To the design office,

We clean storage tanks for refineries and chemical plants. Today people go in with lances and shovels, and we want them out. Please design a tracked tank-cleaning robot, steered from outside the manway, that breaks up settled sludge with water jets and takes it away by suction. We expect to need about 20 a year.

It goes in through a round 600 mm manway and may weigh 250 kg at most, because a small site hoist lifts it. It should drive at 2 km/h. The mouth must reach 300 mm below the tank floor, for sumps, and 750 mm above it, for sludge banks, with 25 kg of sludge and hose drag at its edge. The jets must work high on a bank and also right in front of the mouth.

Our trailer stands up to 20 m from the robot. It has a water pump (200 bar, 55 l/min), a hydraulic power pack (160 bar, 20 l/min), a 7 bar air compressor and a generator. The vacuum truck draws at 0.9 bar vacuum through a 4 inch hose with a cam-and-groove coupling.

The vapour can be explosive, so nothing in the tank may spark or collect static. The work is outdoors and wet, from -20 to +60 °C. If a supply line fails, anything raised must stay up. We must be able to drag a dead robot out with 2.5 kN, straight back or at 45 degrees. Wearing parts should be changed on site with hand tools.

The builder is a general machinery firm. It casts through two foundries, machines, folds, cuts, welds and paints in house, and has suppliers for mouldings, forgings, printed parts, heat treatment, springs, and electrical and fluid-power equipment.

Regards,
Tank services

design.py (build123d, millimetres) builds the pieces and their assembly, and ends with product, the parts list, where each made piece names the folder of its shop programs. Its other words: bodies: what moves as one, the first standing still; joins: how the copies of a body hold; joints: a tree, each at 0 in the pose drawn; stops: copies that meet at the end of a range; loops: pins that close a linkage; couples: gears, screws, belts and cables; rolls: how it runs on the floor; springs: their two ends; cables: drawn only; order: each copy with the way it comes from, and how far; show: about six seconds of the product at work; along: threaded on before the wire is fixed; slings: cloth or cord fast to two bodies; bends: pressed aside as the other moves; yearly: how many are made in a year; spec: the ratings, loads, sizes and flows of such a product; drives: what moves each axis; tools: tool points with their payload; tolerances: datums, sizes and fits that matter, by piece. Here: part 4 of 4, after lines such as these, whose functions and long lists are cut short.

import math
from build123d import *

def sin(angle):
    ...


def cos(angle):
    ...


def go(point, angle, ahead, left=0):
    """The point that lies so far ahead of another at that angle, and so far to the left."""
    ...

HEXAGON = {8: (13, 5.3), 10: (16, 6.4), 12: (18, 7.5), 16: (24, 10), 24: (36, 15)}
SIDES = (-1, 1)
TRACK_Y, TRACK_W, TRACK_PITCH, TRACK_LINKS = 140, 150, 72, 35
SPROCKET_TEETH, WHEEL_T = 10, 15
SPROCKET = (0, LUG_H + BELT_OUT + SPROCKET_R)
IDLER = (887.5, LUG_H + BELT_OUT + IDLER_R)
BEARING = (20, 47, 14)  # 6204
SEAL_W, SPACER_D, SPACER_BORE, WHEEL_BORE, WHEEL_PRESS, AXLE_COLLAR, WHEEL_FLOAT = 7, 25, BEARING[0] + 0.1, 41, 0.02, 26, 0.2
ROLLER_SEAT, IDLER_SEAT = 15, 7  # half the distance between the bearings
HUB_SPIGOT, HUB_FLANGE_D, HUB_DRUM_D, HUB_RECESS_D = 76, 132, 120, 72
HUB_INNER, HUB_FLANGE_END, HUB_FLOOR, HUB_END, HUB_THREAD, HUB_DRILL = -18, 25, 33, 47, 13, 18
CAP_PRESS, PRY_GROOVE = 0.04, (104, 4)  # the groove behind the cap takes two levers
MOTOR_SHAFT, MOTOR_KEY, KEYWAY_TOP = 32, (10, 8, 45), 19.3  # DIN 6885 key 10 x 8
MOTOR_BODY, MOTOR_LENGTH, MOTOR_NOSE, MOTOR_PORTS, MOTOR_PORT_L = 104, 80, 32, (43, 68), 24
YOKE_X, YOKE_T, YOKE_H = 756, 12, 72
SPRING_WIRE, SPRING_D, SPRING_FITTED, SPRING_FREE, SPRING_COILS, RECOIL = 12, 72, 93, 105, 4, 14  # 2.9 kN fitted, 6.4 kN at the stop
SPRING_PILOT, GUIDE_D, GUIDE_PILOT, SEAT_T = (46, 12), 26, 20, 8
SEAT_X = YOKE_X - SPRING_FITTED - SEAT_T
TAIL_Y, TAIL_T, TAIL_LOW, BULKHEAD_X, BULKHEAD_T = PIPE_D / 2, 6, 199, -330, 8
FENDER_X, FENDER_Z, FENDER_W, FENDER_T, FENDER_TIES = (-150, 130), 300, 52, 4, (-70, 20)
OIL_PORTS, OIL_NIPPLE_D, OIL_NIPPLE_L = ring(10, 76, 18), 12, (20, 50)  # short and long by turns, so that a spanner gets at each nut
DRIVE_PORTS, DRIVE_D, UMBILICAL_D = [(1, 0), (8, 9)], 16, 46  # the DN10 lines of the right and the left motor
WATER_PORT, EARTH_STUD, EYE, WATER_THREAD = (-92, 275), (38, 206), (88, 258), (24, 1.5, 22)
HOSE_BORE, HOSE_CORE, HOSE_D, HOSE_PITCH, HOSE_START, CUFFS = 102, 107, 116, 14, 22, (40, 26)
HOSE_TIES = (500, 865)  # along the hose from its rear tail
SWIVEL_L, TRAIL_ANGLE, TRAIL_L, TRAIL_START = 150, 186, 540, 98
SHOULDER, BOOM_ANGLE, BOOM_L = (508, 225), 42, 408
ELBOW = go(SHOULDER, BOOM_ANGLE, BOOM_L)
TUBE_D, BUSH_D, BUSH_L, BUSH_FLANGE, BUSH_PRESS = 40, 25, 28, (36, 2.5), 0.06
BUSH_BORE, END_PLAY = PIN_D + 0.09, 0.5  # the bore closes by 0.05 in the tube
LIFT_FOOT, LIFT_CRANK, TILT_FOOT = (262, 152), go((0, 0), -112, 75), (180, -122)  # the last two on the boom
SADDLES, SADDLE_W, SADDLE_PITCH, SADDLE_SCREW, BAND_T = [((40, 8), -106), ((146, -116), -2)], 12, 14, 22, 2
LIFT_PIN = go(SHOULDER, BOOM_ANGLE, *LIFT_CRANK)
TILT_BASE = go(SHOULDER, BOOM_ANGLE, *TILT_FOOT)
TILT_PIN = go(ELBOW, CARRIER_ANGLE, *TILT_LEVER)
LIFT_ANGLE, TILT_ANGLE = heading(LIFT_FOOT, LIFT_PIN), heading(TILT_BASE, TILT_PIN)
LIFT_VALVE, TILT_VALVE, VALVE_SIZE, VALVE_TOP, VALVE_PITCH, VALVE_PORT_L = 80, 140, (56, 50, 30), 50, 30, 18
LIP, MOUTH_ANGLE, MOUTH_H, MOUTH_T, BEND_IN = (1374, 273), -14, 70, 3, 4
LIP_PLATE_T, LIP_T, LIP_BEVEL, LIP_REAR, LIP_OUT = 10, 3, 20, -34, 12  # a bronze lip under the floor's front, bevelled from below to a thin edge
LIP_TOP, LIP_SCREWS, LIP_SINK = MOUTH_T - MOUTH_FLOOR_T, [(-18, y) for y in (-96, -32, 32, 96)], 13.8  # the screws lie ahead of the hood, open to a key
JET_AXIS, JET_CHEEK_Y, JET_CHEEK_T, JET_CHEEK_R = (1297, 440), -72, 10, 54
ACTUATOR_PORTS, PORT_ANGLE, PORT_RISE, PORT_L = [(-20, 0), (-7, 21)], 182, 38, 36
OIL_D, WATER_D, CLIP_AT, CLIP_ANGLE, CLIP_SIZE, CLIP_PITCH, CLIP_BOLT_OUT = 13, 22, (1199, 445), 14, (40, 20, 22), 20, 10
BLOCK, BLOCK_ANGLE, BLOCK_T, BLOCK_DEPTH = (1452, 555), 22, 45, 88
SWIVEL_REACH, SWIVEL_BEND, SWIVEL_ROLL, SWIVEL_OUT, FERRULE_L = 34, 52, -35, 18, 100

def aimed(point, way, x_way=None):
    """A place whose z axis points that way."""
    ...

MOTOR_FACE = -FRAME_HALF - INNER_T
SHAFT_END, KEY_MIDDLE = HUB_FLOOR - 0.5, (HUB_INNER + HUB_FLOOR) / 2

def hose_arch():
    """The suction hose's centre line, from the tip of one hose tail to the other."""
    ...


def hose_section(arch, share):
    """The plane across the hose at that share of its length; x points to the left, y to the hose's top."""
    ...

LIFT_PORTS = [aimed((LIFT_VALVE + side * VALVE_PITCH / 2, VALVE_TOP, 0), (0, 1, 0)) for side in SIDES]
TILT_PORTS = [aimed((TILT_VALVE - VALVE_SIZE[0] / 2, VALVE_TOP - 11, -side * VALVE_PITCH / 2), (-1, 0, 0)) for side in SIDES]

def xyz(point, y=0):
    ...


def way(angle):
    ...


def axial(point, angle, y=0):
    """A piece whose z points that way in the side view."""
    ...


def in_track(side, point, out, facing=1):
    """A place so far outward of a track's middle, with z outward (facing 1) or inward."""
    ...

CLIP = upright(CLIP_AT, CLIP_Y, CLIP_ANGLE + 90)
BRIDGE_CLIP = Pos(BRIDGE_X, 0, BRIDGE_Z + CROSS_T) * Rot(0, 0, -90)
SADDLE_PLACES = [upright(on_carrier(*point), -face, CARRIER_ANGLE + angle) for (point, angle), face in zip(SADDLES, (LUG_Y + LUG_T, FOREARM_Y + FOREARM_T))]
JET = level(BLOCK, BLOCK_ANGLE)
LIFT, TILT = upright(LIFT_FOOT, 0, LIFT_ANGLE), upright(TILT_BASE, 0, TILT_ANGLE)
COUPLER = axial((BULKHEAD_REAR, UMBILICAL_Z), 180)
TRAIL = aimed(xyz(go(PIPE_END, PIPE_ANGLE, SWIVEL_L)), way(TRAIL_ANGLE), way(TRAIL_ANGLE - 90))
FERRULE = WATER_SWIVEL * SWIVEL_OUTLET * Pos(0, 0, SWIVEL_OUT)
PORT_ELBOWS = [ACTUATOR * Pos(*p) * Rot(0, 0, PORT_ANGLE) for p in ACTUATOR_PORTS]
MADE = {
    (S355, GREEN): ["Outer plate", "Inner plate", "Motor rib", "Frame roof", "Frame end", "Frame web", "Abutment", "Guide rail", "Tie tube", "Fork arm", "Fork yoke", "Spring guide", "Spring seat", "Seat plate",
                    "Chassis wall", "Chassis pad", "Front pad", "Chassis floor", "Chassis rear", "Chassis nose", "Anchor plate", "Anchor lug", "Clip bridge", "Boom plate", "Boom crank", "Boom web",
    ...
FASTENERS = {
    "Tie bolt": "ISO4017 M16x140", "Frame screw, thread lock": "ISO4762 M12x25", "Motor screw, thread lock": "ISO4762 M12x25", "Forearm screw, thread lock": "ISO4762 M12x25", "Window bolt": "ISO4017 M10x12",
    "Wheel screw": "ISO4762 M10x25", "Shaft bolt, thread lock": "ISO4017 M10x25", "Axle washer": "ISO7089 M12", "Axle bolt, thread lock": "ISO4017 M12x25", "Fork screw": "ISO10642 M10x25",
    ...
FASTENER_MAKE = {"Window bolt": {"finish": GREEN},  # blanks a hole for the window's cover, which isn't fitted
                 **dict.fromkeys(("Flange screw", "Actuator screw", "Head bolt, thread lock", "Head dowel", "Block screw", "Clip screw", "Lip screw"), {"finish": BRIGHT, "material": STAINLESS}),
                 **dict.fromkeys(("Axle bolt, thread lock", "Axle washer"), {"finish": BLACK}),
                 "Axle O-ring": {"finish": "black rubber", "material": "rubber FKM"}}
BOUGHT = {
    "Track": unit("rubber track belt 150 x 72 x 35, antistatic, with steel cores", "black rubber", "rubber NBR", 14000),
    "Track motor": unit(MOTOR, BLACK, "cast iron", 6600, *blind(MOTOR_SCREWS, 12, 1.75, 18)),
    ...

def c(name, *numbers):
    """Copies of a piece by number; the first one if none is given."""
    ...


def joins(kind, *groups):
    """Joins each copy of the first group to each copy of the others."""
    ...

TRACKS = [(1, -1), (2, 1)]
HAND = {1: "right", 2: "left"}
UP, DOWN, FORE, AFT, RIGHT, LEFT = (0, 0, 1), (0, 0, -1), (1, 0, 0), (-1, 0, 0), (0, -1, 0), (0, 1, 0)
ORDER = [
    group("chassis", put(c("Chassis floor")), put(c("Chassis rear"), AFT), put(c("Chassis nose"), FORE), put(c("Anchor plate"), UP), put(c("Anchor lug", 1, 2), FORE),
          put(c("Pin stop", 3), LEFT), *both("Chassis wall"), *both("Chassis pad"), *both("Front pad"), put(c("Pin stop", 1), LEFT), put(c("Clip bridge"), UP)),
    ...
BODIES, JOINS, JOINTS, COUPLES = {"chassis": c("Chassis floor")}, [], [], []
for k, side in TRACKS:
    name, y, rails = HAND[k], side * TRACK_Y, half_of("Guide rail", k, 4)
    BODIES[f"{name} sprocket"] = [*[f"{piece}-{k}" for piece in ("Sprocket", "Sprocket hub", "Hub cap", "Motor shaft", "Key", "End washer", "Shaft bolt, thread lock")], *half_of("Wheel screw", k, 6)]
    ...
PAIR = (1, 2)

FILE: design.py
BODIES.update({
    "boom": c("Boom plate", *PAIR) + c("Boom crank", *PAIR) + c("Boom web") + c("Cross tube") + c("Shoulder tube") + c("Pivot bush", *PAIR) + c("Grease nipple", 1) + c("Elbow pin")
    + c("Cylinder pin", 2, 3) + c("Circlip", 2, 3) + c("Split pin", 2) + c("Pin stop", 2, 4, 5),
    "forearm": [copy for name in ("Carrier cheek", "Forearm side", "Neck lug", "Mouth wing", "Port stud", "Port elbow", "Hose saddle") for copy in c(name, *PAIR)]
    + [f"{name}-1" for name in ("Elbow tube", "Carrier face", "Forearm back", "Forearm lid", "Hose flange", "Head spigot", "Flange gasket", "Head flange", "Neck collar", "Neck elbow",
                                "Throat plate", "Mouth floor", "Mouth hood", "Right mouth side", "Left mouth side", "Actuator cheek", "Cheek gusset", "Clip post", "Hose clip", "Rotary actuator", "Mouth lip")]
    + c("Pivot bush", 3, 4) + c("Grease nipple", 2) + c("Cylinder pin", 4) + c("Circlip", 4) + c("Forearm screw, thread lock", 1, 2, 3) + c("Head bolt, thread lock", 1, 2, 3, 4) + c("Neck gusset", 1, 2, 3, 4)
    + c("Flange screw", *range(1, 9)) + c("Actuator screw", *range(1, 9)) + c("Head dowel", 1, 2, 3, 4) + c("Pin stop", 6) + c("Hose tail", 2) + c("Hose clamp", 3) + c("Clip screw", *PAIR) + c("Lip screw", 1, 2, 3, 4),
    "jet": [f"{name}-1" for name in ("Actuator shaft", "Bracket leg", "Bracket shelf", "Bracket pad", "Jet block", "Long nozzle", "Water swivel", "Hose ferrule")]
    + c("Bracket riser", *PAIR) + c("Gallery plug", *PAIR) + c("Block screw", 1, 2, 3) + c("Actuator screw", *range(9, 17)) + c("Nozzle", *range(1, 10)),
    "lift barrel": c("Lift cylinder"), "lift rod": c("Lift rod"),
    "tilt barrel": c("Tilt cylinder") + c("Cylinder guard") + c("Guard rib", 1, 2, 3) + c("Guard screw", 1, 2, 3, 4), "tilt rod": c("Tilt rod"),
})
for n, (body, eye) in enumerate((("lift barrel", "Lift cylinder"), ("lift rod", "Lift rod"), ("tilt barrel", "Tilt cylinder"), ("tilt rod", "Tilt rod")), 1):
    BODIES[body] += c("Eye bush", n) + c("Grease nipple", 2 + n)
    JOINS += joins("press", c(eye), c("Eye bush", n))
# The lip goes from 360 below the tracks' sole, as over a sump, to 830 above it, and the suction hose reaches all the way. On the floor the nozzles stay above the lip.
SHOULDER_RANGE, ELBOW_RANGE, JET_RANGE = [-42, 10], [-10, 40], [-71, 69]
JOINTS += [
    {"name": "shoulder", "type": "hinge", "on": "chassis", "moves": "boom", "at": xyz(SHOULDER), "axis": RIGHT, "range": SHOULDER_RANGE},
    {"name": "elbow", "type": "hinge", "on": "boom", "moves": "forearm", "at": xyz(ELBOW), "axis": RIGHT, "range": ELBOW_RANGE},
    {"name": "jet swing", "type": "hinge", "on": "forearm", "moves": "jet", "at": xyz(JET_AXIS), "axis": RIGHT, "range": JET_RANGE},
    {"name": "lift foot", "type": "hinge", "on": "chassis", "moves": "lift barrel", "at": xyz(LIFT_FOOT), "axis": RIGHT},
    {"name": "lift stroke", "type": "slide", "on": "lift barrel", "moves": "lift rod", "at": xyz(LIFT_PIN), "axis": way(LIFT_ANGLE)},
    {"name": "tilt foot", "type": "hinge", "on": "boom", "moves": "tilt barrel", "at": xyz(TILT_BASE), "axis": RIGHT},
    {"name": "tilt stroke", "type": "slide", "on": "tilt barrel", "moves": "tilt rod", "at": xyz(TILT_PIN), "axis": way(TILT_ANGLE)},
]
STOPS = [
    *[{"joint": f"{HAND[k]} recoil", "at": -RECOIL, "between": [f"Spring guide-{k}", f"Tension bolt-{k}"]} for k in PAIR],
    *[{"joint": f"{HAND[k]} recoil", "at": 0, "between": [f"Idler rim-{k}", f"Track-{k}"]} for k in PAIR],
    # the cylinders closed; at the other ends their pistons meet the glands
    {"joint": "shoulder", "at": SHOULDER_RANGE[0], "between": ["Lift rod-1", "Lift cylinder-1"]},
    {"joint": "elbow", "at": ELBOW_RANGE[0], "between": ["Tilt rod-1", "Tilt cylinder-1"]},
]
JOINS += [
    # MAG fillet welds on the painted frames
    *joins("weld", c("Chassis wall", *PAIR), c("Chassis floor"), c("Chassis rear"), c("Chassis nose"), c("Anchor plate"), c("Clip bridge")),
    *joins("weld", c("Chassis floor"), c("Chassis rear"), c("Chassis nose"), c("Anchor plate")), *joins("weld", c("Anchor plate"), c("Anchor lug", *PAIR)),
    *[[f"Chassis wall-{k}", f"{pad}-{k}", "weld"] for k in PAIR for pad in ("Chassis pad", "Front pad")],
    *[[f"Pin stop-{n}", f"{plate}-2", "weld"] for n, plate in enumerate(("Chassis wall", "Boom plate", "Anchor lug", "Boom crank", "Boom crank", "Carrier cheek"), 1)],
    *joins("weld", c("Tail arm", *PAIR), c("Tail foot"), c("Bulkhead"), c("Pipe cradle")), *joins("weld", c("Bulkhead"), c("Recovery eye"), c("Tail skid", *PAIR)),
    *[[f"Tail arm-{k}", f"Hose fender-{k}", "weld"] for k in PAIR],
    *joins("weld", c("Shoulder tube") + c("Cross tube"), c("Boom plate", *PAIR), c("Boom crank", *PAIR)), *joins("weld", c("Boom web"), c("Boom plate", *PAIR)),
    *joins("weld", c("Elbow tube") + c("Carrier face"), c("Carrier cheek", *PAIR)), *joins("weld", c("Cylinder guard"), c("Guard rib", 1, 2, 3)),
    *joins("weld", c("Forearm side", *PAIR), c("Forearm back"), c("Forearm lid")),
    *joins("weld", c("Bracket shelf"), c("Bracket leg"), c("Bracket riser", *PAIR)), *joins("weld", c("Bracket pad"), c("Bracket riser", *PAIR)),
    # TIG welds on the stainless suction line and head; 309L filler joins the pipe to the tail
    *joins("weld", c("Rear pipe"), c("Rear spigot"), c("Pipe swivel"), c("Tail arm", *PAIR), c("Pipe cradle"), c("Bulkhead")),
    *joins("weld", c("Rear spigot"), c("Hose tail", 1)), *joins("weld", c("Head spigot"), c("Hose flange"), c("Hose tail", 2)),
    *joins("weld", c("Head flange") + c("Neck collar"), c("Neck gusset", 1, 2, 3, 4), c("Neck lug", *PAIR)), *joins("weld", c("Neck collar"), c("Head flange"), c("Neck elbow")),
    *joins("weld", c("Throat plate"), c("Neck elbow"), c("Mouth floor"), c("Mouth hood"), c("Right mouth side"), c("Left mouth side"), c("Actuator cheek")),
    *joins("weld", c("Mouth floor") + c("Mouth hood"), c("Right mouth side"), c("Left mouth side"), c("Mouth wing", *PAIR)),
    *joins("weld", c("Cheek gusset"), c("Actuator cheek"), c("Mouth hood")), *joins("weld", c("Actuator cheek"), c("Mouth hood")), *joins("weld", c("Clip post"), c("Neck elbow")),
    *joins("press", c("Shoulder tube"), c("Pivot bush", 1, 2)), *joins("press", c("Elbow tube"), c("Pivot bush", 3, 4)),
    *joins("press", c("Suction hose"), c("Hose tail", *PAIR)), *joins("clamp", c("Suction hose"), c("Hose clamp", 1, 2, 3)),
    *joins("clamp", c("Trailing hose"), c("Hose coupler"), c("Hose clamp", 4, 5), c("Hose wrap")),  # the wrap grips by its own spring
]


def port(body, place, reach=0, leaving=True):
    """A hose's end on a port whose z points out of it."""
    outward = place.z_axis.direction
    return [body, list(place.position + outward * reach), list(outward * (1 if leaving else -1))]


def hose(d, *runs, finish="black rubber"):
    """A hose from port to port. A run is a body and the points that it carries, or a port or clip, which also sets the hose's way."""
    stations = [station for run in runs for station in ([run] if isinstance(run, list) else [[run[0], point, None] for point in run[1:]])]
    line = [Vector(point) for _, point, _ in stations]
    for station, a, b, c in zip(stations[1:], line, line[1:], line[2:]):
        station[2] = station[2] or list(((b - a).normalized() + (c - b).normalized()).normalized())
    return {"d": d, "finish": finish, "through": stations}


def held(body, clip, hole, along, width):
    """A hose's way through the hole of a clip that is so wide."""
    return [port(body, clip * aimed(hole, along), side * width / 2) for side in SIDES]


def oil_port(n):
    return port("chassis", COUPLER * aimed((*OIL_PORTS[n], -BULKHEAD_T), DOWN), OIL_NIPPLE_L[n % 2])


def on_fender(side, out, up):
    """A hose's two places on a fender: so far from the tail arm, and so far above the shelf."""
    return [(x, side * (TAIL_Y + TAIL_T + out), FENDER_Z + FENDER_T + up) for x in FENDER_TIES]


def in_twin_clip(body, clip, side, along):
    return held(body, clip, (side * CLIP_PITCH / 2, 0, CLIP_SIZE[2] / 2), along, CLIP_SIZE[1])


def in_saddle(n, side):
    return held("forearm", SADDLE_PLACES[n], (0, side * SADDLE_PITCH / 2, OIL_D / 2), FORE, SADDLE_W)


def to_actuator(n):
    """The last way of a jet hose: through the clip on the neck to its port."""
    return [*in_twin_clip("forearm", CLIP, SIDES[n], RIGHT), port("forearm", PORT_ELBOWS[n] * aimed((0, 0, PORT_RISE), FORE), PORT_L, False)]


def long_tie(body, along, lock, tail, *beside):
    """From its lock once round the suction hose and the hoses beside it, each given as (angle from the top, room); the tail is left uncut."""
    arch = hose_arch()
    plane = hose_section(arch, along / arch.length)

    def point(turn):
        reach = HOSE_D / 2 + LONG_TIE_D / 2 + sum(max(0, cos(turn - at)) ** 6 * room for at, room in beside)
        return plane.from_local_coords((reach * sin(turn), reach * cos(turn)))
    turns, tip = range(lock, lock + 360, 20), Vector(tail)
    out = list((tip - point(lock)).normalized())
    loop = [[body, list(point(t)), list((point(t + 1) - point(t - 1)).normalized())] for t in turns]
    return {"d": LONG_TIE_D, "finish": "black plastic", "through": loop + [[body, list(point(lock) + Vector(out) * 8), out], [body, list(tip), out]]}


def short_tie(body, *points):
    """A trimmed cable tie, closed round its points."""
    loop = [Vector(p) for p in points]
    through = [[body, list(b), list(((b - a).normalized() + (c - b).normalized()).normalized())] for a, b, c in zip(loop[-1:] + loop[:-1], loop, loop[1:] + loop[:1])]
    return {"d": SHORT_TIE_D, "finish": "black plastic", "through": through + through[:1]}


def fender_tie(x, side):
    """Round the shelf and its hoses, through the tail arm's window; on the right it takes in the water hose."""
    over = [(112, 310), (109, 323), (98, 329), (73, 332)] if side < 0 else [(110, 307), (96, 318), (80, 329), (72, 331)]
    return short_tie("chassis", *[(x, side * y, z) for y, z in [(55, 302), (60, 298), (84, 298), (108, 298), (112, 302), *over, (62, 323), (56, 311)]])


LONG_TIE_D, SHORT_TIE_D, EARTH_D = 5, 2, 5
# Supply, all from the valve station outside the tank; no electric part is on the robot. Its stop button shuts the water off and centres the
# closed-centre valves, whose trapped oil holds the tracks and the jet; counterbalance valves hold the arm, also if a hose bursts.
#   oil (HVLP 32), 160 bar at the valves, 20 l/min: umbilical > multi coupler > one pair each to the right motor, the left motor, the lift cylinder, the tilt cylinder and the rotary actuator
#     At full speed a motor takes 8.3 l/min with its leakage, and its 40 m of DN10 lose 8 bar with the oil at 40 C and 17 at 20 C: the working 140 bar are left.
#     Half of that stands on the shaft seal, so no case drain is needed. In frost the power pack heats the oil, and the robot creeps until its lines are warm.
#   water, 200 bar, 55 l/min: supply hose (left out) > water coupling > water hose > ferrule > swivel > gallery of the jet block > ten nozzles
#   vacuum: mouth > neck > suction hose > rear pipe > coupler > trailing hose
#   earth: the umbilical's wire > earth stud, on a bare spot > tail and the pipe welded in it > the suction hose's helix, folded on to both bare hose tails > flange screws, on bare seats > head
# The oil hoses are thermoplastic, SAE 100R8: DN10 to the motors (bend radius 65), DN6 on the arm (bend radius 40). The water hose is a compact two-wire hose DN12 (bend radius 90).
# No oil hose flexes beside a belt: the tilt cylinder's pair is clamped midway between the belts, and the jet's pair runs inside the boom plate and under two saddles.
# The water hose hangs free for 720 from the tie on the suction hose's crown to its ferrule, and is stiff enough to stay ahead of the right belt with the lip on the floor.
CABLES = [
    *[hose(DRIVE_D, oil_port(n), port("chassis", in_track(side, SPROCKET, MOTOR_FACE) * aimed((-MOTOR_BODY / 2, 0, -depth), AFT), MOTOR_PORT_L, False))
      for side, ports in zip(SIDES, DRIVE_PORTS) for n, depth in zip(ports, MOTOR_PORTS)],
    hose(OIL_D, oil_port(2), ("chassis", (-263, -50, 150), (-232, -70, 184), (-213, -86, 241), (-168, -85, 305), *on_fender(-1, 22, 7), (130, -82, 317), (196, -80, 348), (275, -91, 382), (327, -80, 358), (342, -29, 300)),
         port("lift barrel", LIFT * LIFT_PORTS[0], VALVE_PORT_L, False)),
    hose(OIL_D, oil_port(3), ("chassis", (-247, -39, 169), (-215, -64, 201), (-191, -69, 280), (-159, -68, 308), *on_fender(-1, 8, 7), (128, -66, 318), (183, -58, 346), (242, -71, 397), (303, -78, 401), (350, -75, 354), (361, -25, 285)),
         port("lift barrel", LIFT * LIFT_PORTS[1], VALVE_PORT_L, False)),
    hose(OIL_D, oil_port(4), ("chassis", (-272, -24, 180), (-236, -62, 208), (-208, -78, 281), (-158, -75, 321), *on_fender(-1, 15, 19), (131, -70, 332), (185, -69, 363), (265, -94, 401), (325, -68, 371), (344, -37, 346), (366, -5, 273)),
         *in_twin_clip("chassis", BRIDGE_CLIP, 1, LEFT), ("boom", (512, -8, 273), (662, -9, 317)), port("tilt barrel", TILT * TILT_PORTS[0], VALVE_PORT_L, False)),
    hose(OIL_D, oil_port(7), ("chassis", (-236, 47, 152), (-205, 63, 202), (-186, 74, 283), (-154, 71, 310), *on_fender(1, 8, 7), (128, 70, 317), (195, 83, 350), (262, 88, 366), (318, 69, 343), (360, 23, 275)),
         *in_twin_clip("chassis", BRIDGE_CLIP, -1, LEFT), ("boom", (512, 8, 273), (662, 9, 317)), port("tilt barrel", TILT * TILT_PORTS[1], VALVE_PORT_L, False)),
    hose(OIL_D, oil_port(5), ("chassis", (-244, 23, 183), (-215, 68, 220), (-200, 86, 305), (-162, 86, 335), *on_fender(1, 15, 19), (129, 78, 333), (245, 96, 411), (330, 129, 473), (398, 154, 523)),
         ("boom", (474, 156, 597), (645, 137, 633)), ("forearm", (812, 76, 616), (867, 14, 597), (874, -26, 562)), *in_saddle(0, 1), ("forearm", (853, -43, 451), (886, -37, 396)),
         *in_saddle(1, 1), ("forearm", (1004, -40, 384), (1052, -48, 402), (1111, -89, 404)), *to_actuator(1)),
    hose(OIL_D, oil_port(6), ("chassis", (-267, 45, 169), (-232, 76, 204), (-204, 97, 275), (-165, 86, 307), *on_fender(1, 22, 7), (135, 88, 319), (252, 112, 399), (337, 144, 463), (399, 166, 512)),
         ("boom", (478, 166, 590), (618, 143, 618)), ("forearm", (810, 48, 613), (853, 6, 588), (860, -24, 556)), *in_saddle(0, -1), ("forearm", (839, -39, 451), (880, -41, 382)),
         *in_saddle(1, -1), ("forearm", (1009, -39, 367), (1075, -49, 378), (1127, -92, 397)), *to_actuator(0)),
    hose(WATER_D, port("chassis", axial((BULKHEAD_X, WATER_PORT[1]), 0, WATER_PORT[0]), 30), ("chassis", (-164, -104, 314), *on_fender(-1, 40, 12), (126, -100, 340), (212, -86, 422), (265, -48, 526), (324, 3, 620)),
         ("boom", (436, 45, 671), (569, 4, 699)), ("forearm", (778, -63, 689), (876, -101, 628), (912, -138, 584), (975, -189, 504), (1029, -189, 442), (1185, -198, 375)),
         port("jet", FERRULE, FERRULE_L, False)),
    hose(EARTH_D, port("chassis", COUPLER * aimed((0, 0, -BULKHEAD_T), DOWN)), ("chassis", (-290, 0, 140), (-268, 2, 158), (-282, 0, 192), (-300, 22, 204)),
         port("chassis", axial((BULKHEAD_X, EARTH_STUD[1]), 0, EARTH_STUD[0]), HEXAGON[8][1], False), finish="#9ab82a plastic"),
    long_tie("boom", HOSE_TIES[0], 135, (564, 139, 512), (-50, 25), (128, 32)), long_tie("forearm", HOSE_TIES[1], -65, (680, -70, 863), (-76, 28)),
    *[fender_tie(x, side) for side in SIDES for x in FENDER_TIES],
    short_tie("chassis", *[(276, y, z) for y, z in ((-75, 413), (-68, 404), (-75, 390), (-85, 376), (-97, 376), (-102, 390), (-102, 404), (-90, 411))]),
]


def fit(datum, *features):
    """A point on a piece's datum face, and its features: a point on each, with the band on the size as drawn or the play of a flat face."""
    return {"general": "ISO 2768-mK", "datums": [datum], "features": [{"at": at, "size" if isinstance(band, str) else "place": band} for at, band in features]}


TOLERANCES = {
    "Pivot bush": fit([15, 0, 0], ([(BUSH_D + BUSH_PRESS) / 2, 0, -BUSH_L / 2], "js7"), ([BUSH_BORE / 2, 0, -BUSH_L / 2], "H7")),
    "Sprocket hub": fit([60, 0, WHEEL_T / 2], ([HUB_RECESS_D / 2, 0, HUB_END - 4], "JS7"), ([-MOTOR_SHAFT / 2, 0, KEY_MIDDLE], "H7"),
                        *[([KEYWAY_TOP - 2, side * MOTOR_KEY[0] / 2, KEY_MIDDLE], 0.018) for side in SIDES]),  # the keyway is JS9
    "Hub cap": fit([45, 0, 0], ([(HUB_RECESS_D + CAP_PRESS) / 2, 0, -3], "js7")),
    **{name: fit([22, 0, -seat], *[([(BEARING[1] - WHEEL_PRESS) / 2, 0, side * (seat + 7)], "JS7") for side in SIDES])  # N7 on 47
       for name, seat in (("Road wheel", ROLLER_SEAT), ("Idler hub", IDLER_SEAT))},
    "together": [["Forearm side", "Neck lug"]],
}
product = {
    "name": "Tracked tank cleaning robot",
    "yearly": 20,
    "pieces": {
        **{name: {"folder": name.lower().replace(" ", "_"), "material": material, "finish": finish} for (material, finish), names in MADE.items() for name in names},
        **{name: {"bought": size, **FASTENER_MAKE.get(name, {})} for name, size in FASTENERS.items()},
        **BOUGHT,
    },
    "bodies": BODIES,
    "joins": JOINS,
    "joints": JOINTS,
    "couples": COUPLES,
    "loops": [{"between": ["lift rod", "boom"], "at": xyz(LIFT_PIN), "axis": RIGHT}, {"between": ["tilt rod", "forearm"], "at": xyz(TILT_PIN), "axis": RIGHT}],
    "stops": STOPS,
    "springs": [{"copy": f"Recoil spring-{k}", "from": ["chassis", [SEAT_X + SEAT_T, s * TRACK_Y, IDLER[1]]], "to": [f"{HAND[k]} fork", [YOKE_X, s * TRACK_Y, IDLER[1]]]} for k, s in TRACKS],
    "slings": [["Suction hose-1", "chassis", "forearm"]],
    "bends": [["Suction hose-1", f"Boom plate-{k}"] for k in PAIR],
    "rolls": {"along": FORE, "wheels": [[f"{HAND[k]} track", f"Sprocket-{k}"] for k, _ in TRACKS]},
    "drives": [
        *[{"joint": f"{HAND[k]} track", "by": [f"Track motor-{k}", f"Motor shaft-{k}"], "rated": 300, "peak": 350, "speed": 280, "brake": False} for k, _ in TRACKS],
        {"joint": "shoulder", "by": ["Lift cylinder-1", "Lift rod-1"], "rated": 1150, "peak": 1300, "speed": 15, "brake": True},
        {"joint": "elbow", "by": ["Tilt cylinder-1", "Tilt rod-1"], "rated": 900, "peak": 1050, "speed": 15, "brake": True},
        {"joint": "jet swing", "by": ["Rotary actuator-1", "Actuator shaft-1"], "rated": 130, "peak": 150, "speed": 40, "brake": False},
    ],
    "tools": [{"on": "Mouth lip-1", "at": xyz(go(LIP, MOUTH_ANGLE, LIP_OUT - 2, LIP_TOP - LIP_T / 2)), "payload_kg": 25}],
    "tolerances": TOLERANCES,
    "cables": CABLES,
    "order": ORDER,
    "show": [
        {"move": {"shoulder": -34, "elbow": 30, "jet swing": -30}, "seconds": 1.5},
        {"move": {"roll": 300, "jet swing": -68}, "seconds": 1.5},
        {"move": {"shoulder": 8, "elbow": -8, "jet swing": 40}, "seconds": 2},
        {"move": {"roll": 0, "shoulder": 0, "elbow": 0, "jet swing": 0}, "seconds": 1.5},
    ],
    "spec": {
        "grams": 195000 + 4200 + 2100,
        "size": [None, 450, None], "use": "vehicle, outdoor, wet", "celsius": [-20, 60],
        "loads": [{"in": "Jet block-1", "bar": 200}, {"on": "Mouth lip-1", "newtons": 250, "way": DOWN}, {"on": "Jet block-1", "newtons": 180, "way": way(BLOCK_ANGLE + 180)},
                  {"on": "Mouth lip-1", "newtons": 1100, "way": UP, "at": xyz(go(LIP, MOUTH_ANGLE, LIP_OUT - 6, LIP_TOP - LIP_T))},  # the arm presses the lip down until the tracks lift
                  {"on": "Mouth lip-1", "newtons": 2200, "way": way(MOUTH_ANGLE + 180), "at": xyz(go(LIP, MOUTH_ANGLE, LIP_OUT - 1, LIP_TOP - LIP_T / 2))},  # the lip catches a weld seam
                  *[{"on": "Recovery eye-1", "newtons": 2500, "way": (-cos(aside), sin(aside), 0)} for aside in (0, 45)]],
        "flows": [{"of": "water", "bar": 200, "in": list((FERRULE * Pos(0, 0, FERRULE_L - 5)).position), "out": list((JET * Pos(10, 0, BLOCK_T / 2)).position), "bore": 4},
                  {"of": "sludge", "bar": 0.9, "in": xyz(go(LIP, MOUTH_ANGLE, -90, MOUTH_H / 2)), "out": list((TRAIL * Pos(0, 0, TRAIL_L + 40)).position), "bore": 55}],
    },
}
